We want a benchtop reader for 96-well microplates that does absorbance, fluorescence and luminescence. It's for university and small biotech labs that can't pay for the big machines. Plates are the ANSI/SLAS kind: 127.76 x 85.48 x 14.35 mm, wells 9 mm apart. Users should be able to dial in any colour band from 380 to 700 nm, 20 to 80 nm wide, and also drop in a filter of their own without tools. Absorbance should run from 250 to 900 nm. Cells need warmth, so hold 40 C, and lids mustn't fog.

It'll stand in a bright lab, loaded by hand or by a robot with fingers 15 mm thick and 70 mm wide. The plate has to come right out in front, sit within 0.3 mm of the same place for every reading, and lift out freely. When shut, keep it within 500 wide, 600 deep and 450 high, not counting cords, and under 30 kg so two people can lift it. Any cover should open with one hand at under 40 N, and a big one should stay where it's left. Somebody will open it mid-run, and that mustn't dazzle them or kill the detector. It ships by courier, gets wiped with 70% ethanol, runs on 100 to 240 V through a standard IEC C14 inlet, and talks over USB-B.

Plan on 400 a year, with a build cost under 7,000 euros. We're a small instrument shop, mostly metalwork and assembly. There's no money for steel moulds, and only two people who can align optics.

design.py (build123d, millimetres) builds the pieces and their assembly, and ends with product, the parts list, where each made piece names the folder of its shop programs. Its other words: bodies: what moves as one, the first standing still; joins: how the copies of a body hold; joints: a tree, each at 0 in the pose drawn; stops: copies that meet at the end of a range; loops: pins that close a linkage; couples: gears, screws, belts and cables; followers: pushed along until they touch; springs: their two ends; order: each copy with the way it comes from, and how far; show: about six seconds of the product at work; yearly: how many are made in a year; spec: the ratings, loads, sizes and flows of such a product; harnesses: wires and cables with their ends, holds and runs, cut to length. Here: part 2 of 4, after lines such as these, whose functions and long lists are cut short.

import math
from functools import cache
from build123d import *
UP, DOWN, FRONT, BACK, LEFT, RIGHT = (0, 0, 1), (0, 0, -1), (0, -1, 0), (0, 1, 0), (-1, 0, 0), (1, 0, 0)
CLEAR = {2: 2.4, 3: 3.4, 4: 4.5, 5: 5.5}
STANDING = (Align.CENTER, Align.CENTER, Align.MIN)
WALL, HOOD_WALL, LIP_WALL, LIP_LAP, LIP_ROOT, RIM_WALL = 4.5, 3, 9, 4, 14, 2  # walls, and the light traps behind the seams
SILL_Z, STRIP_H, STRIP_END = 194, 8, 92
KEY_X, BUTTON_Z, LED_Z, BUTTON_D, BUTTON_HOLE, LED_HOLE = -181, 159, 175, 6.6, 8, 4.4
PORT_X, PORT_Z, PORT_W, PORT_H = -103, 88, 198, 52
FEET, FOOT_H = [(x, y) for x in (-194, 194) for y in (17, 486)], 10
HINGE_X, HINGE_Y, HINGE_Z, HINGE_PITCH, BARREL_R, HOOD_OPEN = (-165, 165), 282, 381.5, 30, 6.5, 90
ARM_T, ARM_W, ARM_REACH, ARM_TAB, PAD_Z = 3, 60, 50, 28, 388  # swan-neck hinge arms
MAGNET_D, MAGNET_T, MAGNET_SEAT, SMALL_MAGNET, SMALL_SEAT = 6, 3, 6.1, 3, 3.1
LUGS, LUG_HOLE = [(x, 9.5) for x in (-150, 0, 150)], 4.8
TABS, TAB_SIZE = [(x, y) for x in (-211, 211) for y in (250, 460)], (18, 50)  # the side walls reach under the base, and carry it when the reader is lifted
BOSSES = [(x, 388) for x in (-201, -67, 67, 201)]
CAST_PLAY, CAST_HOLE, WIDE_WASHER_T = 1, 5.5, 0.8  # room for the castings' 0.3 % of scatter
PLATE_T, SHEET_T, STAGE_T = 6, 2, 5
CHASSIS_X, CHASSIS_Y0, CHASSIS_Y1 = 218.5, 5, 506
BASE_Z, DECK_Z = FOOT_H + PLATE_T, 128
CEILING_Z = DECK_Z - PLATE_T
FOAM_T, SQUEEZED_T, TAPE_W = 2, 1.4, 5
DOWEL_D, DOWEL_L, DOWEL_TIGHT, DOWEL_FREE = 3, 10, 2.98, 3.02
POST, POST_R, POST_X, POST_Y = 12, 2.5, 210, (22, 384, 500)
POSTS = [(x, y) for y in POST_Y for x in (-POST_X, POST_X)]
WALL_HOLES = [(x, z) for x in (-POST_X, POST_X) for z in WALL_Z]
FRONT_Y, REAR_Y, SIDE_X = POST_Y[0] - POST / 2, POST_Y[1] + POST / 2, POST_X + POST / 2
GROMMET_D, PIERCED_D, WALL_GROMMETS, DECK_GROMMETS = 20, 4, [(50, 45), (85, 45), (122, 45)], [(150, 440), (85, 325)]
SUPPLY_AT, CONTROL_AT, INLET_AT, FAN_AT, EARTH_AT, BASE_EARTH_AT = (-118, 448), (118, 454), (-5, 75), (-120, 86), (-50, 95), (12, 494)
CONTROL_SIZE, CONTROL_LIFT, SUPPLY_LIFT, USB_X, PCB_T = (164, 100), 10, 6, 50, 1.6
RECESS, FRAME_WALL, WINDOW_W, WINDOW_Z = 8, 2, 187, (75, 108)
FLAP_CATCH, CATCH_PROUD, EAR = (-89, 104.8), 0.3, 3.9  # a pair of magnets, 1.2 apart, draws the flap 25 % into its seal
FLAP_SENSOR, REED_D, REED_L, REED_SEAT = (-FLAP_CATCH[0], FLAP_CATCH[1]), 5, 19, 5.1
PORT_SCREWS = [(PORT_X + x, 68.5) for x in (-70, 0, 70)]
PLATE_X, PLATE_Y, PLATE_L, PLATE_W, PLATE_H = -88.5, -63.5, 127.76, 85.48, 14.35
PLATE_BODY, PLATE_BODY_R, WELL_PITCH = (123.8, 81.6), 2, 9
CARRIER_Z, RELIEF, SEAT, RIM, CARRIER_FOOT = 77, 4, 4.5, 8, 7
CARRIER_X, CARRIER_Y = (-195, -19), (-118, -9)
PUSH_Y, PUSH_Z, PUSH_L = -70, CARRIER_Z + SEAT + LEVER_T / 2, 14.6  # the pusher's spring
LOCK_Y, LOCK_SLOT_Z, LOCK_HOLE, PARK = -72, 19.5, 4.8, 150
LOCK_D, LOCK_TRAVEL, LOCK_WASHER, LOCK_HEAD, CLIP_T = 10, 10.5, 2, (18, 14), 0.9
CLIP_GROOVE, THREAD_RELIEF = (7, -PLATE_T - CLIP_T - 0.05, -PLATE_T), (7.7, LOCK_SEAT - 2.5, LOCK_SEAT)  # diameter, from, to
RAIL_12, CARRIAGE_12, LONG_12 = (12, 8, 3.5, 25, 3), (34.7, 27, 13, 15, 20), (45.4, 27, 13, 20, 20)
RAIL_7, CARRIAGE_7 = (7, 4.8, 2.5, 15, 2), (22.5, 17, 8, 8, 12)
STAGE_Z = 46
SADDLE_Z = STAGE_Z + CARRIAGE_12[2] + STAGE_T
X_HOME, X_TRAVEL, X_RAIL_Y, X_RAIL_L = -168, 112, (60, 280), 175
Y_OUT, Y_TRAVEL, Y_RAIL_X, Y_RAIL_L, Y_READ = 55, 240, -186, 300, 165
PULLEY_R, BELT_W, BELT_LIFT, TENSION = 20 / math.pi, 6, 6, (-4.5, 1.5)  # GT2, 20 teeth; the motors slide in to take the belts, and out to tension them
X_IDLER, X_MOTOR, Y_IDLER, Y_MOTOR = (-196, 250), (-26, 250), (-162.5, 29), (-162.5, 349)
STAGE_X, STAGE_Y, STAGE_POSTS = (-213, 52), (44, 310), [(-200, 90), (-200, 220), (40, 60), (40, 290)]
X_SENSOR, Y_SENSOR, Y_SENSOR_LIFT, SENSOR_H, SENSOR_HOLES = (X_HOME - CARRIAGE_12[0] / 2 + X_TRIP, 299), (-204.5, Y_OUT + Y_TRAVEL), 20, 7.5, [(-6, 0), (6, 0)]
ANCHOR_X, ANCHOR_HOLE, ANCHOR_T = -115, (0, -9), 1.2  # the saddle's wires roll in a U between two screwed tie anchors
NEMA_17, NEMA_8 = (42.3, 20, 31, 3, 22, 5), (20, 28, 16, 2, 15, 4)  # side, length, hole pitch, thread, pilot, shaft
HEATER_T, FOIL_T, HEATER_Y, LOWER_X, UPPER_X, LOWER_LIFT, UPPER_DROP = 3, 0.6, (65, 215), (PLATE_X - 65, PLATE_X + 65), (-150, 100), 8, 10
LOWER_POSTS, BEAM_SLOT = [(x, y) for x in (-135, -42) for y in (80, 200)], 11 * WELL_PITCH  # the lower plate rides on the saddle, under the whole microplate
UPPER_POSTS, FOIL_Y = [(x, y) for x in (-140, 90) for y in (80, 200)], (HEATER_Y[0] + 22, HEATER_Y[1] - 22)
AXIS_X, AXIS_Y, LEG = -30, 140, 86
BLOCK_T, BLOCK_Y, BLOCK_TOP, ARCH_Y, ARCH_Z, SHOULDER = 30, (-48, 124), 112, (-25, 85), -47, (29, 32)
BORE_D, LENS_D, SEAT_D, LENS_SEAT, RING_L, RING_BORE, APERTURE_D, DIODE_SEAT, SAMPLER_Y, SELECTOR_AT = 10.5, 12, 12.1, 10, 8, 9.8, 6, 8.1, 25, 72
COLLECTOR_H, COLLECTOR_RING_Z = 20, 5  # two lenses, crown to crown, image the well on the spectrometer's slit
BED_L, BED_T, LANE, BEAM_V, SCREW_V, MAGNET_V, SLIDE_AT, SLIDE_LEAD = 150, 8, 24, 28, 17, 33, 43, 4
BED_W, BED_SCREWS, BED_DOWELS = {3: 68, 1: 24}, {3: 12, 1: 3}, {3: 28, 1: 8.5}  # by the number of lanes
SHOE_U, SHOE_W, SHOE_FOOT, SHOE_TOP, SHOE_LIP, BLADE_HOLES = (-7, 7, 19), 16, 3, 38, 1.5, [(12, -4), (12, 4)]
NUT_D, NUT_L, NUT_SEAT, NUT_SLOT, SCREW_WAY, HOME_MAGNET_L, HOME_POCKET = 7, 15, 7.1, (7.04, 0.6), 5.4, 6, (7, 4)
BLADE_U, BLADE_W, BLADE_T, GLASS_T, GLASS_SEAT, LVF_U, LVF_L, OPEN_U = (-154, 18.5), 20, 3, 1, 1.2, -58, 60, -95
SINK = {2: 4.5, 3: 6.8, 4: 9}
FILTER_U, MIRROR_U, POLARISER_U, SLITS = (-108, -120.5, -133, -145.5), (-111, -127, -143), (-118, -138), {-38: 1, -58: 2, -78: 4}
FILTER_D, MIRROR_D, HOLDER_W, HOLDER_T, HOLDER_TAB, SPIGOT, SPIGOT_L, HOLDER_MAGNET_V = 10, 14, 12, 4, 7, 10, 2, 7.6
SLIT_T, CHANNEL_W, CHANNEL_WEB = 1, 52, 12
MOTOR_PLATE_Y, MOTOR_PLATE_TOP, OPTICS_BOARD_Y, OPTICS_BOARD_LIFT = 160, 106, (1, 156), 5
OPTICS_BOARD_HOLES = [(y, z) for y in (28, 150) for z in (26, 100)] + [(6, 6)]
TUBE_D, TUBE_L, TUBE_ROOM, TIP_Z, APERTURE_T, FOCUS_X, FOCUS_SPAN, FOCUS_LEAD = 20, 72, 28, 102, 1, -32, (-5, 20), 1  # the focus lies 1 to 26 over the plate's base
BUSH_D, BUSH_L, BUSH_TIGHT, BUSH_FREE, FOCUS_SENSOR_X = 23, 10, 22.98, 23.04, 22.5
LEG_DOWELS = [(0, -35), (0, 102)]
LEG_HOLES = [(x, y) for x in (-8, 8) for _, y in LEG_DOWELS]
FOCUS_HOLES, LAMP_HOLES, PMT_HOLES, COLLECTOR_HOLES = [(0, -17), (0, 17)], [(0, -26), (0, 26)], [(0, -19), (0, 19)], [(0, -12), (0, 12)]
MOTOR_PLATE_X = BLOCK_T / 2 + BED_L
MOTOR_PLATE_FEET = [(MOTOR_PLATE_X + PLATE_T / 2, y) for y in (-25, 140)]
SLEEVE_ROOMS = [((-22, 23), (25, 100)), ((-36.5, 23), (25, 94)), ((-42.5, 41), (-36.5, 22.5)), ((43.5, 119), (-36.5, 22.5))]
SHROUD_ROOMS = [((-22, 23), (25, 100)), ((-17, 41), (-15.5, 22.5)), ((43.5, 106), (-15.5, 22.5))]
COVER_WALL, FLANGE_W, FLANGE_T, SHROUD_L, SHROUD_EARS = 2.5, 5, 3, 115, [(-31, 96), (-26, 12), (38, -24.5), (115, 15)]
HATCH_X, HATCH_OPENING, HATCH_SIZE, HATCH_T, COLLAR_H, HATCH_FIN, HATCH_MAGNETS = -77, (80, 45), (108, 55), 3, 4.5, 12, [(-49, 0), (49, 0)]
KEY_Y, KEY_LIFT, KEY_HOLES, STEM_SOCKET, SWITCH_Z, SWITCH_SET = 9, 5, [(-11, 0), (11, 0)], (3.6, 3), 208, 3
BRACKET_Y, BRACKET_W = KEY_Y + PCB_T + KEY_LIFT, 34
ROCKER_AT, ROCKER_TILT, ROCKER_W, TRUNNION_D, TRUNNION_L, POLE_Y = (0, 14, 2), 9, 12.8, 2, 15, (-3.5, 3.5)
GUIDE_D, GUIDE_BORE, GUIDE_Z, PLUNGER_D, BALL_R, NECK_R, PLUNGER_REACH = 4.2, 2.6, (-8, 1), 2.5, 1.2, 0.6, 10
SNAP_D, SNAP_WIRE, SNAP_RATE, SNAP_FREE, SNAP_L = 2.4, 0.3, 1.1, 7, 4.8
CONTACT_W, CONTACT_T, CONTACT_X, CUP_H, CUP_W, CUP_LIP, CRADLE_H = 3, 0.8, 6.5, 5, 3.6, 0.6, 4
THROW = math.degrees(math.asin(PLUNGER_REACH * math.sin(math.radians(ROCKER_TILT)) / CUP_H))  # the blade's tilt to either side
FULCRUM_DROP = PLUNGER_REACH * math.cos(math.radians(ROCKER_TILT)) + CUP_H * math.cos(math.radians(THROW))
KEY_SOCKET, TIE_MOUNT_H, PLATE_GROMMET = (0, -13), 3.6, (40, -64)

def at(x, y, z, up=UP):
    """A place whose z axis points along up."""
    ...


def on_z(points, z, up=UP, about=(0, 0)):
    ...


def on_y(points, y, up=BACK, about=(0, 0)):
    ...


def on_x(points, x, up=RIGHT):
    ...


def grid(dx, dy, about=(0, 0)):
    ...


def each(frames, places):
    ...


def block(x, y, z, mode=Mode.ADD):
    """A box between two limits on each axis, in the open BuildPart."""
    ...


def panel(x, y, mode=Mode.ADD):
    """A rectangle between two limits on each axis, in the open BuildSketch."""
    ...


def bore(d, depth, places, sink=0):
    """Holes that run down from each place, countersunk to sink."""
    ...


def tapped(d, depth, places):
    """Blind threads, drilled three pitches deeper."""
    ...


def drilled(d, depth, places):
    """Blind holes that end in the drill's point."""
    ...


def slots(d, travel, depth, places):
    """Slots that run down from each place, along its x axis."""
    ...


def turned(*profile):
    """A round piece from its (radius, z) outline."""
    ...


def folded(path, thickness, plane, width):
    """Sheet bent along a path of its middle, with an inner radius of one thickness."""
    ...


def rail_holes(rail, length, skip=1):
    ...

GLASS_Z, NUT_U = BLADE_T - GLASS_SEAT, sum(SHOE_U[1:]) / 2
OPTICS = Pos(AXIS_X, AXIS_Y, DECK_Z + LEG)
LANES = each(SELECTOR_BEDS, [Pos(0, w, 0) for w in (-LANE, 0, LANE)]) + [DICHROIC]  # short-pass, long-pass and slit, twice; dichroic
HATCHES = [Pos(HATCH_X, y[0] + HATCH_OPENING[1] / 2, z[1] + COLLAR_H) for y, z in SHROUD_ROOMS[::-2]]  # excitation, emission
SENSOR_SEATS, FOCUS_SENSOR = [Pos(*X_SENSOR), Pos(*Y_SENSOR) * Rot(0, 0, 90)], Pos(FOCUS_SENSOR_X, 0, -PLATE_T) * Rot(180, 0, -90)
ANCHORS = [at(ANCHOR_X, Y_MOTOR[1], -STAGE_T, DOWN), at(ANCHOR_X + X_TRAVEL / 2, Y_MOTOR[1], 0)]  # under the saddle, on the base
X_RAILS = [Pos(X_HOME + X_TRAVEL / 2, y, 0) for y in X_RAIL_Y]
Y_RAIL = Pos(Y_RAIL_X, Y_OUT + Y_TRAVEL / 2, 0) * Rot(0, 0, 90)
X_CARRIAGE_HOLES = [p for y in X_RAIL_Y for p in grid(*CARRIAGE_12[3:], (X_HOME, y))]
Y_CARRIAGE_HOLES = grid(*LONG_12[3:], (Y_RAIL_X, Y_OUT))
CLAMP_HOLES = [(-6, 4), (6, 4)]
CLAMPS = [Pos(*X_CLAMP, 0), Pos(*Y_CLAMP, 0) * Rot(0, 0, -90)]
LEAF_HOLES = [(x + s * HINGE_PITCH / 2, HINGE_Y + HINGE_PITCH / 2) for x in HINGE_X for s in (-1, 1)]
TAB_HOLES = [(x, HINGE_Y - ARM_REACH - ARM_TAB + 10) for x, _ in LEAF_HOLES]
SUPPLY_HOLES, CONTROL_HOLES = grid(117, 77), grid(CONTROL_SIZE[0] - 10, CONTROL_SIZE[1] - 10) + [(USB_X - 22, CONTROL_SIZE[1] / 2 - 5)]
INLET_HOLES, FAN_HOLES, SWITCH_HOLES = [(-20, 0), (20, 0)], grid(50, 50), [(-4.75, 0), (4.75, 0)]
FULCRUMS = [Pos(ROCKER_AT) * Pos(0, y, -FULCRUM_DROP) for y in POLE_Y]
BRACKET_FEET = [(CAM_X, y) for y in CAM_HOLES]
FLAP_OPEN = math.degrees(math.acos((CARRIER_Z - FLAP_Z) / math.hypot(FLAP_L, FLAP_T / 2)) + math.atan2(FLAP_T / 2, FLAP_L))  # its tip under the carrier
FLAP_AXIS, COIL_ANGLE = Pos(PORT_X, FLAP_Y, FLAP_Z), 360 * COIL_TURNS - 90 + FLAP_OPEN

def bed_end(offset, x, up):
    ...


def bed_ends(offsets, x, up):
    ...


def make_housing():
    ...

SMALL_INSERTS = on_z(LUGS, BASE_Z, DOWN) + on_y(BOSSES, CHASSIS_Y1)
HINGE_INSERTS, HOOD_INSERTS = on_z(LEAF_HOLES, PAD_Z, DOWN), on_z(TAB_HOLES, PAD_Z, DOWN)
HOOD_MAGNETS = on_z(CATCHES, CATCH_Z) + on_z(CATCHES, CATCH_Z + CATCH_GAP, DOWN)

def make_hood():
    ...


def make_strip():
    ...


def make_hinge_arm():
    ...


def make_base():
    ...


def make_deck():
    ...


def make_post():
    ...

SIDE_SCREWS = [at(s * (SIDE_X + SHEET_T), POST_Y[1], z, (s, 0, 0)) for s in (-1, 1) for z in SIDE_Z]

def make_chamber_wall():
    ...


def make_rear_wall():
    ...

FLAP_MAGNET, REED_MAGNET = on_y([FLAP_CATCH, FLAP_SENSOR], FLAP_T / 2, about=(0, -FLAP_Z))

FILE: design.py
def make_motor_plate():
    with BuildPart() as plate:
        block((0, PLATE_T), (BLOCK_Y[0], MOTOR_PLATE_Y), (-LEG, MOTOR_PLATE_TOP))
        inside = Pos(-BLOCK_T / 2, 0, 0)
        seats = each([inside * lane for lane in LANES], [at(0, 0, SCREW_V, LEFT)])
        bore(NEMA_8[4] + 0.3, PLATE_T, seats)
        bore(CLEAR[2], PLATE_T, each(seats, on_z(grid(NEMA_8[2], NEMA_8[2]), 0)), sink=SINK[2])
        bore(*HOME_POCKET, each([inside * lane for lane in LANES], [at(0, 0, MAGNET_V, LEFT)]))  # the home magnets come within 7.5 of their sensors
        bore(CLEAR[3], PLATE_T, each([inside], bed_ends(BED_SCREWS, 0, LEFT)))
        bore(DOWEL_FREE, PLATE_T, each([inside], bed_ends(BED_DOWELS, 0, LEFT)))
        bore(GROMMET_D, PLATE_T, on_x([PLATE_GROMMET], PLATE_T))
        bore(3, PLATE_T, on_x(OPTICS_BOARD_HOLES, PLATE_T))
        tapped(3, 8, on_z(MOTOR_PLATE_FEET, -LEG, DOWN, (-MOTOR_PLATE_X, 0)))
    return plate.part


def bed(lanes):
    with BuildPart() as bar:
        block((0, BED_L), (-BED_W[lanes] / 2, BED_W[lanes] / 2), (-BED_T, 0))
        bore(2, BED_T, [p for k in range(lanes) for p in on_z(rail_holes(RAIL_7, BED_L, 3), 0, about=(BED_L / 2, (k - (lanes - 1) / 2) * LANE))])
        for x, up in ((0, LEFT), (BED_L, RIGHT)):
            tapped(3, 11, bed_end(BED_SCREWS[lanes], x, up))
            drilled(DOWEL_TIGHT, DOWEL_L / 2 + 1, bed_end(BED_DOWELS[lanes], x, up))
    return bar.part


def make_selector_bed():
    return bed(3)


def make_dichroic_bed():
    return bed(1)


def make_shoe():
    """Its lip lies against the carriage's reference side, and the blades stand on its ledge. The barrel nut floats in the slot, across the screw both ways."""
    (heel, upright, toe), side, seat, half = SHOE_U, CARRIAGE_7[1] / 2, CARRIAGE_7[2], SHOE_W / 2
    with BuildPart() as shoe:
        block((heel, toe), (-half - SLIT_T, side + SHOE_LIP), (seat, seat + SHOE_FOOT))
        block((heel, toe), (side, side + SHOE_LIP), (seat - SHOE_LIP, seat))
        block((upright, toe), (-half, half), (seat, SHOE_TOP))
        block((upright, toe), (-half - SLIT_T, 0), (seat, BEAM_V - BLADE_W / 2))
        bore(CLEAR[2], SHOE_FOOT, on_z(grid(*CARRIAGE_7[3:]), seat + SHOE_FOOT))
        slots(*NUT_SLOT, SHOE_W + SLIT_T, [at(NUT_U, half, SCREW_V, BACK) * Rot(0, 0, 90)])
        bore(SCREW_WAY, toe - upright, [at(toe, 0, SCREW_V, RIGHT)])
        drilled(MAGNET_SEAT, HOME_MAGNET_L / 2, [at(toe, 0, MAGNET_V, RIGHT)])
        bore(3, SHOE_W, on_y(BLADE_HOLES, half, about=(0, BEAM_V)))
    return shoe.part


def glass_slide(width):
    """A frame with a clear opening, and a seat in which a linear variable coating lies under the face."""
    with BuildPart() as frame:
        block(BLADE_U, (-width / 2, width / 2), (0, BLADE_T))
        with BuildSketch(Plane.XY.offset(BLADE_T)):
            with Locations((LVF_U, 0)):
                Rectangle(LVF_L + 0.2, width - 7.8)
                with GridLocations(LVF_L - 1.2, width - 9.2, 2, 2):
                    Circle(1.6)
        extrude(amount=-GLASS_SEAT, mode=Mode.SUBTRACT)
        with BuildSketch():
            with Locations((LVF_U, 0)):
                RectangleRounded(LVF_L - 3, width - 11, 1.7)
            with Locations((OPEN_U, 0)):
                RectangleRounded(9, width - 11, 4)
        extrude(amount=BLADE_T, mode=Mode.SUBTRACT)
        bore(CLEAR[3], BLADE_T, on_z(BLADE_HOLES, BLADE_T), sink=SINK[3])
    return frame.part


HOLDER_SEATS = on_z([(u, 0) for u in FILTER_U], 0, DOWN)


def make_filter_slide():
    with BuildPart() as slide:
        add(glass_slide(BLADE_W))
        with BuildSketch():
            with Locations(*[(u, 0) for u in FILTER_U]):
                RectangleRounded(SPIGOT, SPIGOT, 2)
        extrude(amount=BLADE_T, mode=Mode.SUBTRACT)
        bore(SMALL_SEAT, BLADE_T, each(HOLDER_SEATS, [Pos(0, HOLDER_MAGNET_V)]))
    return slide.part


def make_filter_holder():
    """Taken by its tab; the square spigot keys it in the slide, and a pair of magnets holds it there."""
    with BuildPart() as holder:
        with BuildSketch():
            RectangleRounded(HOLDER_W, BLADE_W, 2)
        extrude(amount=HOLDER_T)
        with BuildSketch():
            RectangleRounded(SPIGOT - 0.15, SPIGOT - 0.15, 2)
        extrude(amount=-SPIGOT_L)
        block((-1.5, 1.5), (FILTER_D / 2 + 0.5, BLADE_W / 2), (HOLDER_T, HOLDER_T + HOLDER_TAB))
        bore(FILTER_D + 0.2, HOLDER_T / 2, [at(0, 0, HOLDER_T)])
        bore(FILTER_D - 2, HOLDER_T + SPIGOT_L, [at(0, 0, HOLDER_T)])
        bore(SMALL_SEAT, SMALL_MAGNET, [at(0, HOLDER_MAGNET_V, 0, DOWN)])
    return holder.part


def make_dichroic_slide():
    with BuildPart() as slide:
        add(glass_slide(26))
        for d, depth in ((MIRROR_D + 0.2, GLASS_SEAT), (MIRROR_D - 2, BLADE_T)):
            bore(d, depth, on_z([(u, 0) for u in MIRROR_U], BLADE_T))
    return slide.part


CHANNEL_PATH = [(-BLADE_W / 2, SLIT_T / 2), (CHANNEL_WEB, SLIT_T / 2), (CHANNEL_WEB, CHANNEL_W - SLIT_T / 2), (-BLADE_W / 2, CHANNEL_W - SLIT_T / 2)]


def make_slit_slide():
    """A channel over both filter slides: entry and exit slits are cut in one blank, and so lie in line."""
    with BuildPart() as slide:
        add(folded(CHANNEL_PATH, SLIT_T, Plane.YZ.offset(BLADE_U[0]), BLADE_U[1] - BLADE_U[0]))
        with BuildSketch():
            for u, width in SLITS.items():
                with Locations((u, 0)):
                    Rectangle(width, 9)
            with Locations(*[(u, 0) for u in POLARISER_U]):
                Rectangle(9, 9)
        extrude(amount=CHANNEL_W, mode=Mode.SUBTRACT)
        bore(9, CHANNEL_W, [at(OPEN_U, 0, CHANNEL_W)])
        bore(CLEAR[3], SLIT_T, on_z(BLADE_HOLES, SLIT_T))
        bore(6, SLIT_T, on_z(BLADE_HOLES, CHANNEL_W))  # the screws and their key pass here
    return slide.part


def cover_walls(rooms, width, x):
    """Walls of a width round the rooms, between two limits of x."""
    with BuildPart() as walls:
        with BuildSketch(Plane.YZ.offset(x[0])):
            for y, z in rooms:
                panel((y[0] - width, y[1] + width), (z[0] - width, z[1] + width))
            for y, z in rooms:
                panel(y, z, Mode.SUBTRACT)
        extrude(amount=x[1] - x[0])
    return walls.part


def make_drive_sleeve():
    """Hangs on the emission bed, and is clamped between block and motor plate by its two gaskets."""
    near, far = BLOCK_T / 2 + SQUEEZED_T, MOTOR_PLATE_X - SQUEEZED_T
    with BuildPart() as cover:
        for width, x in ((COVER_WALL, (near, far)), (FLANGE_W, (near, near + FLANGE_T)), (FLANGE_W, (far - FLANGE_T, far))):
            add(cover_walls(SLEEVE_ROOMS, width, x))
    return cover.part


def make_slide_shroud():
    """Covers the slides' free ends; its ears bear on the block and set the gasket's squeeze."""
    near = -BLOCK_T / 2 - SQUEEZED_T
    far = near - SHROUD_L
    with BuildPart() as cover:
        for width, x in ((COVER_WALL, (far, near)), (FLANGE_W, (near - FLANGE_T, near))):
            add(cover_walls(SHROUD_ROOMS, width, x))
        for y, z in SHROUD_ROOMS:
            block((far, far + COVER_WALL), y, z)
        with Locations(*on_x(SHROUD_EARS, near - FLANGE_T)):
            Cylinder(6, FLANGE_T, align=STANDING)
            Cylinder(3.5, FLANGE_T + SQUEEZED_T, align=STANDING)
        bore(CLEAR[3], FLANGE_T + SQUEEZED_T, on_x(SHROUD_EARS, -BLOCK_T / 2))
        with Locations(*each(HATCHES, [Pos(0, 0, -COLLAR_H)])):
            Box(*HATCH_SIZE, COLLAR_H, align=STANDING)
            Box(*HATCH_OPENING, COLLAR_H, align=STANDING, mode=Mode.SUBTRACT)
        bore(MAGNET_SEAT + 0.2, MAGNET_T, each(HATCHES, on_z(HATCH_MAGNETS, 0)))
    return cover.part


def make_hatch():
    """Lifted off by its fin to change filters. Its rim dips into the opening, and it is drawn down until the magnets meet."""
    length, width = (side - 1 for side in HATCH_OPENING)
    with BuildPart() as hatch:
        with BuildSketch():
            RectangleRounded(*HATCH_SIZE, 3)
        extrude(amount=HATCH_T)
        with BuildSketch():
            SlotOverall(40, 4)
        extrude(amount=HATCH_T + HATCH_FIN)
        with BuildSketch():
            Rectangle(length, width)
            Rectangle(length - 4, width - 4, mode=Mode.SUBTRACT)
        extrude(amount=-COLLAR_H)
        chamfer(hatch.faces().sort_by(Axis.Z)[0].outer_wire().edges(), 1)
        bore(MAGNET_SEAT + 0.2, MAGNET_T - SQUEEZED_T, on_z(HATCH_MAGNETS, 0, DOWN))
    return hatch.part


def make_sleeve_gasket():
    return cover_walls(SLEEVE_ROOMS, FLANGE_W, (0, FOAM_T))


def make_shroud_gasket():
    return cover_walls(SHROUD_ROOMS, FLANGE_W, (0, FOAM_T))


def make_hatch_gasket():
    """Of the same soft foam as the flap's seal."""
    with BuildPart() as gasket:
        with BuildSketch():
            RectangleRounded(*[side + 2 * FLANGE_W for side in HATCH_OPENING], 3)
            Rectangle(*HATCH_OPENING, mode=Mode.SUBTRACT)
        extrude(amount=-FOAM_T)
    return gasket.part


def make_focus_plate():
    with BuildPart() as plate:
        block((FOCUS_X - 13, FOCUS_SENSOR_X + 5), (-20.5, 20.5), (-PLATE_T, 0))
        bore(BUSH_TIGHT, PLATE_T, [at(0, 0, 0)])  # the focus tube's upper bush
        bore(CLEAR[3], PLATE_T, on_z(FOCUS_HOLES, 0))
        bore(NEMA_8[4] + 0.5, PLATE_T, [at(FOCUS_X, 0, 0)])
        bore(CLEAR[2], PLATE_T, on_z(grid(NEMA_8[2], NEMA_8[2]), 0, about=(FOCUS_X, 0)))
        bore(3, PLATE_T, each([FOCUS_SENSOR], on_z(SENSOR_HOLES, 0)))
    return plate.part


FOCUS_ARM_H = LEG + ARCH_Z - PLATE_T - (FOCUS_SPAN[1] - FOCUS_SPAN[0])


def make_focus_arm():
    with BuildPart() as arm:
        with BuildSketch() as plan:
            Polygon((18, -13), (18, 13), (-10, 13), (-18, 5.5), (FOCUS_X - 6, 5.5), (FOCUS_X - 6, -5.5), (-18, -5.5), (-10, -13), align=None)
            fillet(plan.vertices(), 3.5)
        extrude(amount=FOCUS_ARM_H)
        bore(TUBE_D, FOCUS_ARM_H, [at(0, 0, FOCUS_ARM_H)])
        bore(NUT_SEAT, FOCUS_ARM_H, [at(FOCUS_X, 0, FOCUS_ARM_H)])
        bore(3, 9, [at(18, 0, FOCUS_ARM_H / 2, RIGHT)])
    return arm.part


def make_focus_tube():
    r, seat = TUBE_D / 2 - 0.03, SEAT_D / 2
    return turned((seat, 0), (r - 0.5, 0), (r, 0.5), (r, TUBE_L - 0.5), (r - 0.5, TUBE_L), (BORE_D / 2, TUBE_L), (BORE_D / 2, LENS_SEAT), (seat, LENS_SEAT))


def make_collector():
    """The upper lens is cemented in flush, flat side up: drips can't get in, and are wiped off."""
    seat, r, low, high = SEAT_D / 2, BORE_D / 2, COLLECTOR_RING_Z + LENS_SEAT, COLLECTOR_H - LENS_SEAT + RING_L
    with BuildPart() as collector:
        add(turned((seat, 0), (16, 0), (16, 3), (8, 3), (8, COLLECTOR_H), (seat, COLLECTOR_H), (seat, high), (r, high), (r, low), (seat, low)))
        bore(CLEAR[3], 3, on_z(COLLECTOR_HOLES, 3))
    return collector.part


def lens_ring(bore_d):
    r = (SEAT_D - 0.05) / 2
    return turned((bore_d / 2, 0), (r, 0), (r, RING_L - 0.3), (r - 0.3, RING_L), (RING_BORE / 2, RING_L), (RING_BORE / 2, APERTURE_T), (bore_d / 2, APERTURE_T))


def make_lens_ring():
    return lens_ring(RING_BORE)


def make_aperture():
    """Holds the objective, and masks the neighbouring wells."""
    return lens_ring(APERTURE_D)


# ---- Boards
def board(outline, holes):
    with BuildPart() as pcb:
        with BuildSketch() as plan:
            Polygon(*outline, align=None)
            fillet(plan.vertices(), 1)
        extrude(amount=PCB_T)
        bore(3.2, PCB_T, on_z(holes, PCB_T))
    return pcb.part


def make_control_board():
    x, y = CONTROL_SIZE[0] / 2, CONTROL_SIZE[1] / 2
    return board([(-x, -y), (x, -y), (x, y), (-x, y)], CONTROL_HOLES)


def make_optics_board():
    """Its edges lie over the magnets of the seven slides."""
    (near, far), top = OPTICS_BOARD_Y, MOTOR_PLATE_TOP - 1
    return board([(near, near), (far, near), (far, top), (near, top), (near, 22), (-8, 22), (-8, 10)], OPTICS_BOARD_HOLES)


def make_key_board():
    return board([(-16, -20), (16, -20), (16, 23), (-16, 23)], KEY_HOLES)


# ---- Bought parts
@cache
def make_screw(kind, d, length):
    head = {"cap": [(d / 2, 0), (r := {2: 1.9, 3: 2.75, 4: 3.5}.get(d), 0), (r, d), (0, d)],
            "button": [(d / 2, 0), (0.95 * d, 0), (0.87 * d, 0.22 * d), (0.4 * d, 0.55 * d), (0, 0.55 * d)],
            "sunk": [(d / 2, -0.62 * d), (1.12 * d, 0), (0, 0)], "set": [(d / 2, 0), (0, 0)]}[kind]
    with BuildPart() as screw:
        add(turned((0, -length), (d / 2, -length), *head))
        with BuildSketch(Plane.XY.offset(head[-1][1])):
            RegularPolygon(0.32 * d, 6)
        extrude(amount=-0.4 * d, mode=Mode.SUBTRACT)
    return screw.part


def sleeve(outer, inner, length, z=0):
    return turned((inner / 2, z), (outer / 2, z), (outer / 2, z + length), (inner / 2, z + length))


def make_small_insert():
    return sleeve(4, 3, 6, -6)


def make_large_insert():
    return sleeve(6, 5, 8, -8)


def make_hexagon(d, length, stud=0):
    """A nut, or a standoff with a stud below."""
    with BuildPart() as hexagon:
        with BuildSketch():
            RegularPolygon({2: 4, 3: 5.5, 4: 7, 5: 8}[d] / 2, 6, major_radius=False)
        extrude(amount=length)
        bore(d, min(length - 0.6, 3 * d) if stud else length, [at(0, 0, length)])
        if stud:
            add(sleeve(d, 0, stud, -stud))
    return hexagon.part


def make_clip():
    with BuildPart() as clip:
        add(sleeve(14, CLIP_GROOVE[0], CLIP_T))
        block((0, 7), (-2.9, 2.9), (0, CLIP_T), Mode.SUBTRACT)
    return clip.part


def make_foot():
    return turned((2.15, 0), (2.15, -2.8), (4.5, -2.8), (4.5, -FOOT_H), (7.8, -FOOT_H), (8.6, 0.8 - FOOT_H), (10, 0))


def make_grommet(sheet, hole):
    """Its membrane stretches over the plugs; those of the dark chamber are then sealed round the wires with black silicone."""
    r, skin = GROMMET_D / 2, (sheet / 2 + 0.4, sheet / 2 - 0.4)
    return turned((r - 2.5, -2), (r, -2), (r + 1, 0), (r, 0), (r, sheet), (r + 2, sheet), (r + 2, sheet + 2), (r - 2.5, sheet + 2),
                  (r - 2.5, skin[0]), (hole / 2, skin[0]), (hole / 2, skin[1]), (r - 2.5, skin[1]))


def make_foam_tape():
    """Laid all round the chamber, and trimmed at the posts."""
    with BuildPart() as tape:
        with BuildSketch() as plan:
            x, front, rear = SIDE_X + SHEET_T, FRONT_Y - SHEET_T, REAR_Y + SHEET_T
            panel((-x, x), (front, rear))
            fillet(plan.vertices().group_by(Axis.Y)[0], 2 * SHEET_T)
            panel((TAPE_W - x, x - TAPE_W), (front + TAPE_W, rear - TAPE_W), Mode.SUBTRACT)
            with Locations(*POSTS):
                RectangleRounded(POST, POST, POST_R, mode=Mode.SUBTRACT)
        extrude(amount=FOAM_T)
    return tape.part


def rail_bar(rail, length, play):
    w, h = rail[0] / 2 + play, rail[1]
    with BuildPart() as bar:
        with BuildSketch(Plane.YZ):
            Polygon((0, 0), (w, 0), (w, 0.45 * h), (w - h / 8, 0.62 * h), (w, 0.8 * h), (w, h + play), (0, h + play), align=None)
            mirror(about=Plane.YZ)
        extrude(amount=length / 2, both=True)
    return bar.part


def make_rail(rail, length):
    with BuildPart() as bar:
        add(rail_bar(rail, length, 0))
        bore(CLEAR[rail[4]], rail[1], on_z(rail_holes(rail, length), rail[1]))
        bore(2 * rail[4] + 0.1, rail[1] - rail[2], on_z(rail_holes(rail, length), rail[1]))
    return bar.part


def make_carriage(rail, carriage):
    length, width, top, along, across = carriage
    with BuildPart() as runner:
        block((-length / 2, length / 2), (-width / 2, width / 2), (1.5 * (rail[4] - 1), top))
        add(rail_bar(rail, length, 0.04), mode=Mode.SUBTRACT)
        bore(rail[4], rail[4] + 0.5, on_z(grid(along, across), top))
    return runner.part


def make_motor(size):
    side, length, pitch, thread, pilot, shaft = size
    with BuildPart() as motor:
        block((-side / 2, side / 2), (-side / 2, side / 2), (-length, 0))
        chamfer(motor.edges().filter_by(Axis.Z), side / 16)
        add(sleeve(pilot, 0, 1.5))
        bore(shaft + 0.1, 9.5, [at(0, 0, 1.5)])
        bore(thread, 1.5 * thread, on_z(grid(pitch, pitch), 0))
    return motor.part


def make_lead_screw():
    return turned((0, -7), (2, -7), (2, 139.4), (1.4, 140), (0, 140))


def make_lead_nut():
    """A barrel across its screw, which runs along z."""
    with BuildPart() as nut:
        Cylinder(NUT_D / 2, NUT_L, rotation=(0, 90, 0))
        Hole(2)
    return nut.part


def make_motor_shaft():
    with BuildPart() as shaft:
        add(sleeve(NEMA_17[5], 0, 29, -7))
        block((2, 3), (-2, 2), (5, 22), Mode.SUBTRACT)
    return shaft.part


PULLEY_SCREW = at(8, 0, 7.5, RIGHT)


def make_pulley():
    """GT2, 20 teeth, set screw in the hub; z = 0 in the middle of the belt. The teeth are left off"""
    r = PULLEY_R - 0.254
    with BuildPart() as pulley:
        add(turned((2.5, -4.5), (8, -4.5), (8, -3.5), (r, -3.5), (r, 3.5), (8, 3.5), (8, 11.5), (2.5, 11.5)))
        bore(3, 8, [PULLEY_SCREW])
    return pulley.part


def make_idler():
    r = PULLEY_R - 0.254
    return turned((2.55, -4.25), (9, -4.25), (9, -3.5), (r, -3.5), (r, 3.5), (9, 3.5), (9, 4.25), (2.55, 4.25))


def make_belt(start, end):
    with BuildPart() as belt:
        with BuildSketch():
            SlotCenterToCenter(math.dist(start, end), 2 * (PULLEY_R + 0.376))
            SlotCenterToCenter(math.dist(start, end), 2 * (PULLEY_R - 0.254), mode=Mode.SUBTRACT)
        extrude(amount=BELT_W / 2, both=True)
    return belt.part


def make_tie_mount():
    with BuildPart() as mount:
        Box(13, 13, 1.2, align=STANDING)
        Box(6, 4, TIE_MOUNT_H, align=STANDING)
        block((-1.6, 1.6), (-2, 2), (1.2, 2.6), Mode.SUBTRACT)
    return mount.part


def make_tie_anchor():
    with BuildPart() as anchor:
        add(make_tie_mount())
        block((-6.5, 6.5), (ANCHOR_HOLE[1] - 4, 0), (0, ANCHOR_T))
        bore(3.2, ANCHOR_T, on_z([ANCHOR_HOLE], ANCHOR_T))
    return anchor.part


def make_sensor():
    with BuildPart() as sensor:
        Box(24, 8, SENSOR_H, align=STANDING)
        bore(3.2, SENSOR_H, on_z(SENSOR_HOLES, SENSOR_H))
    return sensor.part


def make_hinge_leaf(moving):
    """Torque hinge 50 x 50 about its pin, the leaf along +y with its back upward."""
    with BuildPart() as leaf:
        block((-25, 25), (BARREL_R + 0.3, 25), (0.5, BARREL_R))
        for x, length in ((-25, 12), (13, 12)) if not moving else ((-12.8, 25.6),):
            block((x, x + length), (0, BARREL_R + 1), (0.5, BARREL_R))
            with Locations(at(x, 0, 0, RIGHT)):
                Cylinder(BARREL_R, length, align=STANDING)
        with Locations(at(0, 0, 0, RIGHT)):
            Cylinder(3.02 if moving else 3, 50, mode=Mode.SUBTRACT if moving else Mode.ADD)
        bore(5.3, 6, on_z(grid(HINGE_PITCH, HINGE_PITCH)[1::2], 0.5, DOWN), sink=11.2)
    return leaf.part


def make_supply():
    with BuildPart() as supply:
        block((-79.5, 62.5), (-48.5, 48.5), (0, 30))
        block((62.5, 79.5), (-40, 40), (0, 20))  # covered screw terminals
        bore(5, 2, on_z([(10 * i - 70, 10 * j - 35) for i in range(13) for j in range(8)], 30))
        bore(3, 2.5, on_z(SUPPLY_HOLES, 0, DOWN))
    return supply.part


def make_inlet():
    with BuildPart() as inlet:
        with BuildSketch():
            RectangleRounded(31, 51.5, 2)
            SlotOverall(50, 10)
        extrude(amount=3)
        with BuildSketch():
            RectangleRounded(27.1, 47.1, 2.3)
        extrude(amount=-24)
        with BuildSketch(Plane.XY.offset(3)):
            Polygon((-12.3, -21.8), (12.3, -21.8), (12.3, -10.2), (7.3, -5.2), (-7.3, -5.2), (-12.3, -10.2), align=None)
        extrude(amount=-16.5, mode=Mode.SUBTRACT)
        block((-9.6, 9.6), (7.5, 20.5), (-7, 3), Mode.SUBTRACT)
        with Locations(at(*ROCKER_AT, BACK)):
            Cylinder(TRUNNION_D / 2 + 0.05, TRUNNION_L + 0.2, mode=Mode.SUBTRACT)
        with Locations(*each(FULCRUMS, [Pos(0, 0, -CRADLE_H)])):  # a chamber for each pole, with its blade's cradle
            Box(2 * CONTACT_X + 4, CONTACT_W + 0.2, FULCRUM_DROP, align=STANDING, mode=Mode.SUBTRACT)
            Box(2, CONTACT_W + 0.2, CRADLE_H - CONTACT_T / 2, align=STANDING)
        with Locations(*FULCRUMS):
            Cylinder(CONTACT_T + 0.02, CONTACT_W + 0.2, rotation=(90, 0, 0), mode=Mode.SUBTRACT)
        with Locations(*each(FULCRUMS, [Rot(0, s * THROW, 0) * at(s * CONTACT_X, 0, 0, DOWN) for s in (-1, 1)])):
            Cylinder(1, 3, align=STANDING)
        for x, y in ((-7, -15.5), (7, -15.5), (0, -11.5)):
            block((x - 1, x + 1), (y - 2, y + 2), (-13.5, 1.5))
            block((x - 0.4, x + 0.4), (y - 2.4, y + 2.4), (-32, -24))
        bore(CLEAR[3], 3, on_z(INLET_HOLES, 3), sink=SINK[3])
    return inlet.part


def make_rocker():
    with BuildPart() as rocker:
        with BuildSketch(Plane.XZ):
            Polygon((-8.8, 3.2), (0, 1.8), (8.8, 3.2), (8.2, -3), (-8.2, -3), align=None)
        extrude(amount=ROCKER_W / 2, both=True)
        Cylinder(TRUNNION_D / 2, TRUNNION_L, rotation=(90, 0, 0))
        with Locations(*[(0, y, GUIDE_Z[0]) for y in POLE_Y]):
            Cylinder(GUIDE_D / 2, -GUIDE_Z[0], align=STANDING)
            Cylinder(GUIDE_BORE / 2, GUIDE_Z[1] - GUIDE_Z[0], align=STANDING, mode=Mode.SUBTRACT)
    return rocker.part


def make_rocker_plunger():
    """About the centre of its ball."""
    top = PLUNGER_REACH + GUIDE_Z[1] - SNAP_L
    with BuildPart() as plunger:
        add(turned((0, 0), (NECK_R, 0), (NECK_R, 1.5), (PLUNGER_D / 2, 2.3), (PLUNGER_D / 2, top), (0, top)))
        Sphere(BALL_R)
    return plunger.part


def make_rocker_spring():
    return sleeve(SNAP_D, SNAP_D - 2 * SNAP_WIRE, SNAP_L)


def make_contact_blade():
    """About its fulcrum."""
    with BuildPart() as blade:
        with BuildSketch(Plane.XZ):
            panel((-CONTACT_X - 1, CONTACT_X + 1), (0, CONTACT_T))
            panel((-CUP_W / 2, CUP_W / 2), (0, CUP_H + CUP_LIP))
            Circle(CONTACT_T)
            with Locations((0, CUP_H)):
                Circle(BALL_R + 0.02, mode=Mode.SUBTRACT)
        extrude(amount=CONTACT_W / 2, both=True)
    return blade.part


def make_fan_frame():
    with BuildPart() as frame:
        with BuildSketch():
            RectangleRounded(60, 60, 4)
            Circle(28.5, mode=Mode.SUBTRACT)
        extrude(amount=15)
        with BuildSketch():
            Circle(13)
            with PolarLocations(20, 4, 45):
                Rectangle(19, 3)
        extrude(amount=2.5)
        add(sleeve(3, 0, 10))
        bore(CLEAR[3], 15, on_z(FAN_HOLES, 15))
    return frame.part


def make_fan_rotor():
    with BuildPart() as rotor:
        add(turned((1.55, 2.8), (13, 2.8), (13, 14), (0, 14), (0, 10.2), (1.55, 10.2)))
        with Locations(*[Rot(0, 0, k * 360 / 7) * Pos(19, 0, 8.4) * Rot(40, 0, 0) for k in range(7)]):
            Box(16, 14, 1)
    return rotor.part


def make_lens():
    with BuildPart() as lens:
        with BuildSketch(Plane.XZ):
            with BuildLine():
                TangentArc((0, 3.26), (LENS_D / 2, 1.56), tangent=(1, 0))
                Polyline((LENS_D / 2, 1.56), (LENS_D / 2, 0), (0, 0), (0, 3.26))
            make_face()
        revolve(axis=Axis.Z)
    return lens.part


def module(x, y, height, holes):
    """A cased unit on a flange, with its window at the origin."""
    with BuildPart() as unit:
        block(x, y, (3, height))
        block((-15, 15), (holes[0][1] - 5, holes[1][1] + 5), (0, 3))
        bore(CLEAR[3], 3, on_z(holes, 3))
        bore(9, 6, [at(0, 0, 0, DOWN)])
    return unit.part


def make_spectrometer():
    with BuildPart() as unit:
        block((-15, 55), (-25, 25), (-22, 0))
        bore(3, 6, on_z(COLLECTOR_HOLES, 0))
        bore(6, 4.7, [at(0, 0, 0)])
    return unit.part


def make_foil(span, x, opening):
    with BuildPart() as foil:
        block((span[0] + 3, span[1] - 3), FOIL_Y, (0, FOIL_T))
        with Locations((x, AXIS_Y)):
            Box(*opening, FOIL_T, align=STANDING, mode=Mode.SUBTRACT)
    return foil.part


def make_hood_switch():
    with BuildPart() as case:
        block((-9.9, 9.9), (-2.9, 7.3), (0, 6.4))
        for x in (-8, 0.8, 8):
            block((x - 0.25, x + 0.25), (-9.3, -2.9), (1.6, 4.8))
        bore(2.35, 6.4, on_z(SWITCH_HOLES, 6.4))
        bore(2.1, 3, [at(-2.5, 7.3, 3.2, BACK)])
    return case.part


def make_tact_switch():
    with BuildPart() as body:
        Box(6, 6, 3.5, align=STANDING)
        bore(3.6, 2, [at(0, 0, 3.5)])
    return body.part


def make_led():
    with BuildPart() as led:
        Cylinder(1.5, 5.2, align=STANDING)
        fillet(led.edges().group_by(Axis.Z)[-1], 1.4)
        add(sleeve(3.8, 0, 1))
        block((-1.5, 1.5), (-0.25, 0.25), (-4, 0))
    return led.part


def make_microplate():
    with BuildPart() as plate:
        with BuildSketch():
            RectangleRounded(PLATE_L, PLATE_W, 3.2)
        extrude(amount=2.41)
        with BuildSketch():
            RectangleRounded(*PLATE_BODY, PLATE_BODY_R)
        extrude(amount=PLATE_H)
        block((-60.5, 60.5), (-39.4, 39.4), (0, 2), Mode.SUBTRACT)
        with Locations((0, 0, PLATE_H)):
            with GridLocations(WELL_PITCH, WELL_PITCH, 12, 8):
                Hole(3.4, 10.9)
    return plate.part


# ---- Where the copies stand
SHOES = each([OPTICS * lane for lane in LANES], [Pos(SLIDE_AT, 0, 0)])
BLADES = [SHOES[k] * at(0, side * SHOE_W / 2, BEAM_V, (0, side, 0)) for k, side in enumerate((1, -1, -1, 1, -1, -1, 1))]
FILTER_SLIDES, SLIT_SLIDES = [BLADES[k] for k in (0, 1, 3, 4)], BLADES[2::3]
HOLDERS, LIDS = each(FILTER_SLIDES[::2], HOLDER_SEATS), each([OPTICS * hatch for hatch in HATCHES], [Pos(0, 0, SQUEEZED_T)])
DOWELS = each([OPTICS], bed_ends(BED_DOWELS, 0, RIGHT) + bed_ends(BED_DOWELS, BED_L, RIGHT) + on_z(LEG_DOWELS, -LEG))
SLIDE_MOTORS = each([OPTICS * lane for lane in LANES], [at(BED_L + PLATE_T, 0, SCREW_V, LEFT)])
FOCUS_MOTOR = OPTICS * at(FOCUS_X, 0, ARCH_Z, DOWN)
FOCUS_ARM = Pos(AXIS_X, AXIS_Y, DECK_Z - FOCUS_SPAN[0])
LAMP, PMT, TUBE, COLLECTOR = OPTICS * at(0, BLOCK_Y[1], 0, BACK), OPTICS * Pos(0, 0, BLOCK_TOP), Pos(AXIS_X, AXIS_Y, TIP_Z), Pos(AXIS_X, AXIS_Y, STAGE_Z)
LENS_MOUTHS = [LAMP * Rot(180, 0, 0), PMT * Rot(180, 0, 0), COLLECTOR * Pos(0, 0, COLLECTOR_RING_Z), TUBE]
OPTICS_BOARD = OPTICS * at(MOTOR_PLATE_X + PLATE_T + OPTICS_BOARD_LIFT, 0, 0, RIGHT)
CONTROL_BOARD, KEY_BOARD = Pos(*CONTROL_AT, BASE_Z + CONTROL_LIFT), at(KEY_X, KEY_Y + PCB_T, BUTTON_Z, FRONT)
ON_STAGE, ON_SADDLE = Pos(0, 0, STAGE_Z), Pos(0, 0, SADDLE_Z)
MOTORS, IDLERS = [ON_STAGE * Pos(*X_MOTOR), ON_SADDLE * Pos(*Y_MOTOR)], [ON_STAGE * Pos(*X_IDLER), ON_SADDLE * Pos(*Y_IDLER)]
SENSORS = [ON_STAGE * SENSOR_SEATS[0], ON_STAGE * SENSOR_SEATS[1] * Pos(0, 0, Y_SENSOR_LIFT), OPTICS * Pos(0, 0, ARCH_Z) * FOCUS_SENSOR]  # the focus homes upward, clear of any plate
TIE_ANCHORS = {"saddle": ON_SADDLE * ANCHORS[0], "floor": Pos(0, 0, BASE_Z) * ANCHORS[1]}
HINGES = [Pos(x, HINGE_Y, HINGE_Z) for x in HINGE_X]
PANEL_Y = CHASSIS_Y1 + SHEET_T
INLET, FAN = at(INLET_AT[0], PANEL_Y, INLET_AT[1], BACK) * Rot(0, 0, 180), at(FAN_AT[0], CHASSIS_Y1, FAN_AT[1], FRONT)
ROCKER, CONTACTS = INLET * Pos(ROCKER_AT) * Rot(0, -ROCKER_TILT, 0), [INLET * fulcrum * Rot(0, THROW, 0) for fulcrum in FULCRUMS]  # switched off
PLUNGERS, SNAP_SPRINGS = [ROCKER * Pos(0, y, -PLUNGER_REACH) for y in POLE_Y], [ROCKER * at(0, y, GUIDE_Z[1], DOWN) for y in POLE_Y]
EARTHS, WASHER_T, NUT_T, RING_T = [at(EARTH_AT[0], CHASSIS_Y1, EARTH_AT[1], FRONT), at(*BASE_EARTH_AT, BASE_Z)], 0.5, 3.2, 0.9
EARTH_NUTS = [EARTHS[0] * Pos(0, 0, WASHER_T + RING_T), EARTHS[1] * Pos(0, 0, WASHER_T)]  # the incoming earth lies alone under the first nut, the bonds under a second
BOND = at(*POSTS[-1], DECK_Z)  # a countersunk screw in bare metal, a post and a toothed washer carry the earth on to the deck
WIDE_WASHERS = on_z(LUGS, FOOT_H, DOWN) + on_z(TABS, FOOT_H - WALL, DOWN), on_y(BOSSES, PANEL_Y)
LEAF_SCREWS = on_y([(x, HINGE_Z - HINGE_PITCH / 2) for x, _ in LEAF_HOLES], HINGE_Y - 0.5)
FLAP = FLAP_AXIS * Rot(FLAP_OPEN, 0, 0)
HOOD_SWITCH = at(KEY_X, BRACKET_Y + SHEET_T + 6.4, SWITCH_Z, FRONT)
LOCK = Pos(Y_RAIL_X, LOCK_Y + PARK, DECK_Z)
LOWER_Z, UPPER_Z = SADDLE_Z + LOWER_LIFT, CEILING_Z - UPPER_DROP - HEATER_T

REED, LOWER_LEAD_X = at(PORT_X + FLAP_SENSOR[0], RECESS, FLAP_SENSOR[1], BACK), LOWER_X[0] + 6
TIED = {  # mounts for cable ties, each with its x axis along the bundle
    "Base-1": {name: Pos(x, y, BASE_Z) * Rot(0, 0, turn) for name, (x, y, turn) in {
        "loop": (-50, 372, 0), "motor lead": (85, 285, 90), "sensors 1": (-130, 318, 0), "sensors 2": (10, 318, 0), "door 2": (122, 70, 90), "video": (122, 210, 90), "signals": (122, 352, 90)}.items()},
    "Deck-1": {**{name: Pos(x, y, DECK_Z) * Rot(0, 0, turn) for name, (x, y, turn) in {
        "keys 1": (-150, 56, 0), "keys 2": (-10, 56, 0), "keys 3": (130, 56, 0), "keys 4": (198, 120, 90), "keys 5": (198, 240, 90), "link": (150, 380, -90),
        "focus": (20, 192, 0), "focus 2": (105, 190, 0), "reference": (85, 168, 0), "reference 2": (176, 236, 90), "lamp 1": (65, 290, 0)}.items()}, "heater": at(80, 250, CEILING_Z, DOWN) * Rot(0, 0, -90)},
    "Motor plate-1": {"link 2": OPTICS * at(MOTOR_PLATE_X + PLATE_T, 150, -25, RIGHT) * Rot(0, 0, 90), "lamp 2": OPTICS * at(MOTOR_PLATE_X, 150, 10, LEFT) * Rot(0, 0, -90)},
    "Drive sleeve-1": {"detector": OPTICS * Pos(135, 10, SLEEVE_ROOMS[0][1][1] + COVER_WALL)},
    "Saddle-1": {"foil": ON_SADDLE * Pos(LOWER_LEAD_X, 276) * Rot(0, 0, 90)},
    "Chamber wall-1": {"door": at(80, FRONT_Y, 105, BACK)},
    "Rear panel-1": {"fan lead": at(10, CHASSIS_Y1, 111, FRONT)}}
TIES = {name: place for ties in TIED.values() for name, place in ties.items()}

# Screws: standard, thread, length, places
SCREWS = {
    "Foot screw": ("cap", 4, 8, on_z(FEET, FOOT_H - 2.8, DOWN)),
    "Base screw": ("sunk", 4, 16, on_z(POSTS, FOOT_H, DOWN)),
    "Post screw": ("button", 4, 16, on_z(POSTS[:-1], DECK_Z) + [BOND * Pos(0, 0, WASHER_T)]),
    "Wall screw": ("button", 3, 8, on_y(WALL_HOLES, FRONT_Y - SHEET_T, FRONT) + SIDE_SCREWS + on_y(WALL_HOLES, REAR_Y + SHEET_T)),
    "Panel screw": ("button", 3, 8, on_y(WALL_HOLES, PANEL_Y) + each(WIDE_WASHERS[1], [Pos(0, 0, WIDE_WASHER_T)])),
    "Lug screw": ("button", 3, 12, each(WIDE_WASHERS[0], [Pos(0, 0, WIDE_WASHER_T)])),
    "Port screw": ("button", 3, 6, on_y(PORT_SCREWS, FRONT_Y)),
    "Stage screw": ("button", 4, 12, on_z(STAGE_POSTS, STAGE_Z)),
    "Rail screw": ("cap", 3, 8, each([ON_STAGE * r for r in X_RAILS], on_z(rail_holes(RAIL_12, X_RAIL_L), RAIL_12[2])) + each([ON_SADDLE * Y_RAIL], on_z(rail_holes(RAIL_12, Y_RAIL_L), RAIL_12[2]))),
    "Saddle screw": ("sunk", 3, 8, on_z(X_CARRIAGE_HOLES, SADDLE_Z)),
    "Carrier screw": ("cap", 3, 10, on_z(Y_CARRIAGE_HOLES, CARRIER_Z + CARRIER_FOOT)),
    "X clamp screw": ("sunk", 3, 12, each(CLAMPS[:1], on_z(CLAMP_HOLES, SADDLE_Z))),
    "Clamp screw": ("button", 3, 12, each(CLAMPS[1:], on_z(CLAMP_HOLES, CARRIER_Z + CARRIER_FOOT))),
    "Anchor screw": ("button", 3, 6, each(TIE_ANCHORS.values(), on_z([ANCHOR_HOLE], ANCHOR_T))),
    "Motor screw": ("button", 3, 8, each(MOTORS, on_z(grid(NEMA_17[2], NEMA_17[2]), 0))),
    "Pulley screw": ("set", 3, 5, each(MOTORS, [Pos(0, 0, BELT_LIFT) * PULLEY_SCREW * Pos(0, 0, -1)])),
    "Idler screw": ("button", 3, 16, each(IDLERS, [Pos(0, 0, BELT_LIFT + 4.5)])),
    "Sensor screw": ("button", 3, 12, each(SENSORS, on_z(SENSOR_HOLES, SENSOR_H))),
    "Spring screw": ("set", 4, 8, [at(CARRIER_X[0], PUSH_Y, PUSH_Z, LEFT)]),
    "Cam screw": ("cap", 3, 14, on_z(BRACKET_FEET, DECK_Z + SHEET_T)),
    "Heater screw": ("sunk", 3, 8, on_z(LOWER_POSTS, LOWER_Z + HEATER_T) + on_z(UPPER_POSTS, UPPER_Z, DOWN)),
    "Collector screw": ("cap", 3, 12, each([COLLECTOR], on_z(COLLECTOR_HOLES, 3))),
    "Block screw": ("cap", 4, 16, on_z(LEG_HOLES, CEILING_Z, DOWN, (AXIS_X, AXIS_Y))),
    "Motor plate screw": ("cap", 3, 12, on_z(MOTOR_PLATE_FEET, CEILING_Z, DOWN, (AXIS_X, AXIS_Y))),
    "Long bed screw": ("cap", 3, 40, each([OPTICS], bed_ends(BED_SCREWS, -BLOCK_T, LEFT))),
    "Short bed screw": ("cap", 3, 14, each([OPTICS], bed_ends(BED_SCREWS, BED_L + PLATE_T, RIGHT))),
    "Slide rail screw": ("cap", 2, 6, each([OPTICS * lane for lane in LANES], on_z(rail_holes(RAIL_7, BED_L, 3), RAIL_7[2], about=(BED_L / 2, 0)))),
    "Shoe screw": ("cap", 2, 5, each(SHOES, on_z(grid(*CARRIAGE_7[3:]), CARRIAGE_7[2] + SHOE_FOOT))),
    "Slide motor screw": ("sunk", 2, 8, each(SLIDE_MOTORS, on_z(grid(NEMA_8[2], NEMA_8[2]), PLATE_T))),
    "Slide screw": ("sunk", 3, 8, each(FILTER_SLIDES + BLADES[6:], on_z(BLADE_HOLES, BLADE_T))),
    "Slit screw": ("button", 3, 6, each(SLIT_SLIDES, on_z(BLADE_HOLES, SLIT_T))),
    "Shroud screw": ("cap", 3, 10, each([OPTICS], on_x(SHROUD_EARS, -BLOCK_T / 2 - SQUEEZED_T - FLANGE_T, LEFT))),
    "Focus motor screw": ("cap", 2, 8, each([FOCUS_MOTOR], on_z(grid(NEMA_8[2], NEMA_8[2]), PLATE_T))),
    "Focus plate screw": ("cap", 3, 12, each([OPTICS], on_z(FOCUS_HOLES, ARCH_Z - PLATE_T, DOWN))),
    "Tube screw": ("set", 3, 8, [FOCUS_ARM * at(TUBE_D / 2 + 7.97, 0, FOCUS_ARM_H / 2, RIGHT)]),
    "Module screw": ("cap", 3, 10, each([LAMP], on_z(LAMP_HOLES, 3)) + each([PMT], on_z(PMT_HOLES, 3))),
    "Board screw": ("button", 3, 5, each([CONTROL_BOARD], on_z(CONTROL_HOLES, PCB_T)) + each([OPTICS_BOARD], on_z(OPTICS_BOARD_HOLES, PCB_T)) + each([KEY_BOARD], on_z(KEY_HOLES, PCB_T))),
    "Switch screw": ("cap", 2, 12, each([HOOD_SWITCH], on_z(SWITCH_HOLES, 0, DOWN))),
    "Supply screw": ("cap", 3, 14, on_z(SUPPLY_HOLES, FOOT_H, DOWN, SUPPLY_AT)),
    "Inlet screw": ("sunk", 3, 10, each([INLET], on_z(INLET_HOLES, 3))),
    "Fan screw": ("button", 3, 20, each([FAN], on_z(FAN_HOLES, -SHEET_T, DOWN))),
    "Hinge screw": ("sunk", 5, 12, on_z(LEAF_HOLES, HINGE_Z + 0.5, DOWN)),
    "Leaf screw": ("sunk", 5, 12, LEAF_SCREWS),
    "Hood screw": ("button", 5, 10, on_z(TAB_HOLES, PAD_Z - ARM_T, DOWN)),
}


def put(shape, places):
    return [place * shape for place in places]


def screws(name):
    return put(make_screw(*SCREWS[name][:3]), SCREWS[name][3])


if __name__ == "__main__":
    assembly = Compound(children=[
        make_housing(),  # Housing-1
        make_hood(),  # Hood-1
        Pos(0, 0, SILL_Z) * make_strip(),  # Strip-1
        *put(make_small_insert(), SMALL_INSERTS + on_z(BRACKET_FEET, CEILING_Z)),  # Small insert
        *put(sleeve(9, 3.2, WIDE_WASHER_T), sum(WIDE_WASHERS, [])),  # Wide washer
        *put(make_large_insert(), HINGE_INSERTS + HOOD_INSERTS),  # Large insert
        *put(make_hinge_leaf(False), HINGES),  # Fixed leaf
        *put(make_hinge_leaf(True), each(HINGES, [Rot(90, 0, 0) * Rot(0, 0, 180)])),  # Moving leaf
        *put(make_hinge_arm(), HINGES),  # Hinge arm
        *put(make_hexagon(5, 2.5), each(LEAF_SCREWS, [at(0, 0, -6 - ARM_T, DOWN)])),  # Leaf nut
        *put(sleeve(MAGNET_D, 0, MAGNET_T), each(HOOD_MAGNETS + [at(PORT_X + FLAP_CATCH[0], RECESS - CATCH_PROUD, FLAP_CATCH[1], FRONT), FLAP * FLAP_MAGNET], [Rot(180, 0, 0)])),  # Catch magnet
        Pos(0, 0, BASE_Z) * make_base(),  # Base-1
        Pos(0, 0, DECK_Z) * make_deck(),  # Deck-1
        *put(make_foot(), on_z(FEET, FOOT_H)),  # Foot
        *put(make_post(), on_z(POSTS, BASE_Z)),  # Post
        make_chamber_wall(),  # Chamber wall-1
        Pos(0, REAR_Y, 0) * make_rear_wall(),  # Rear wall-1
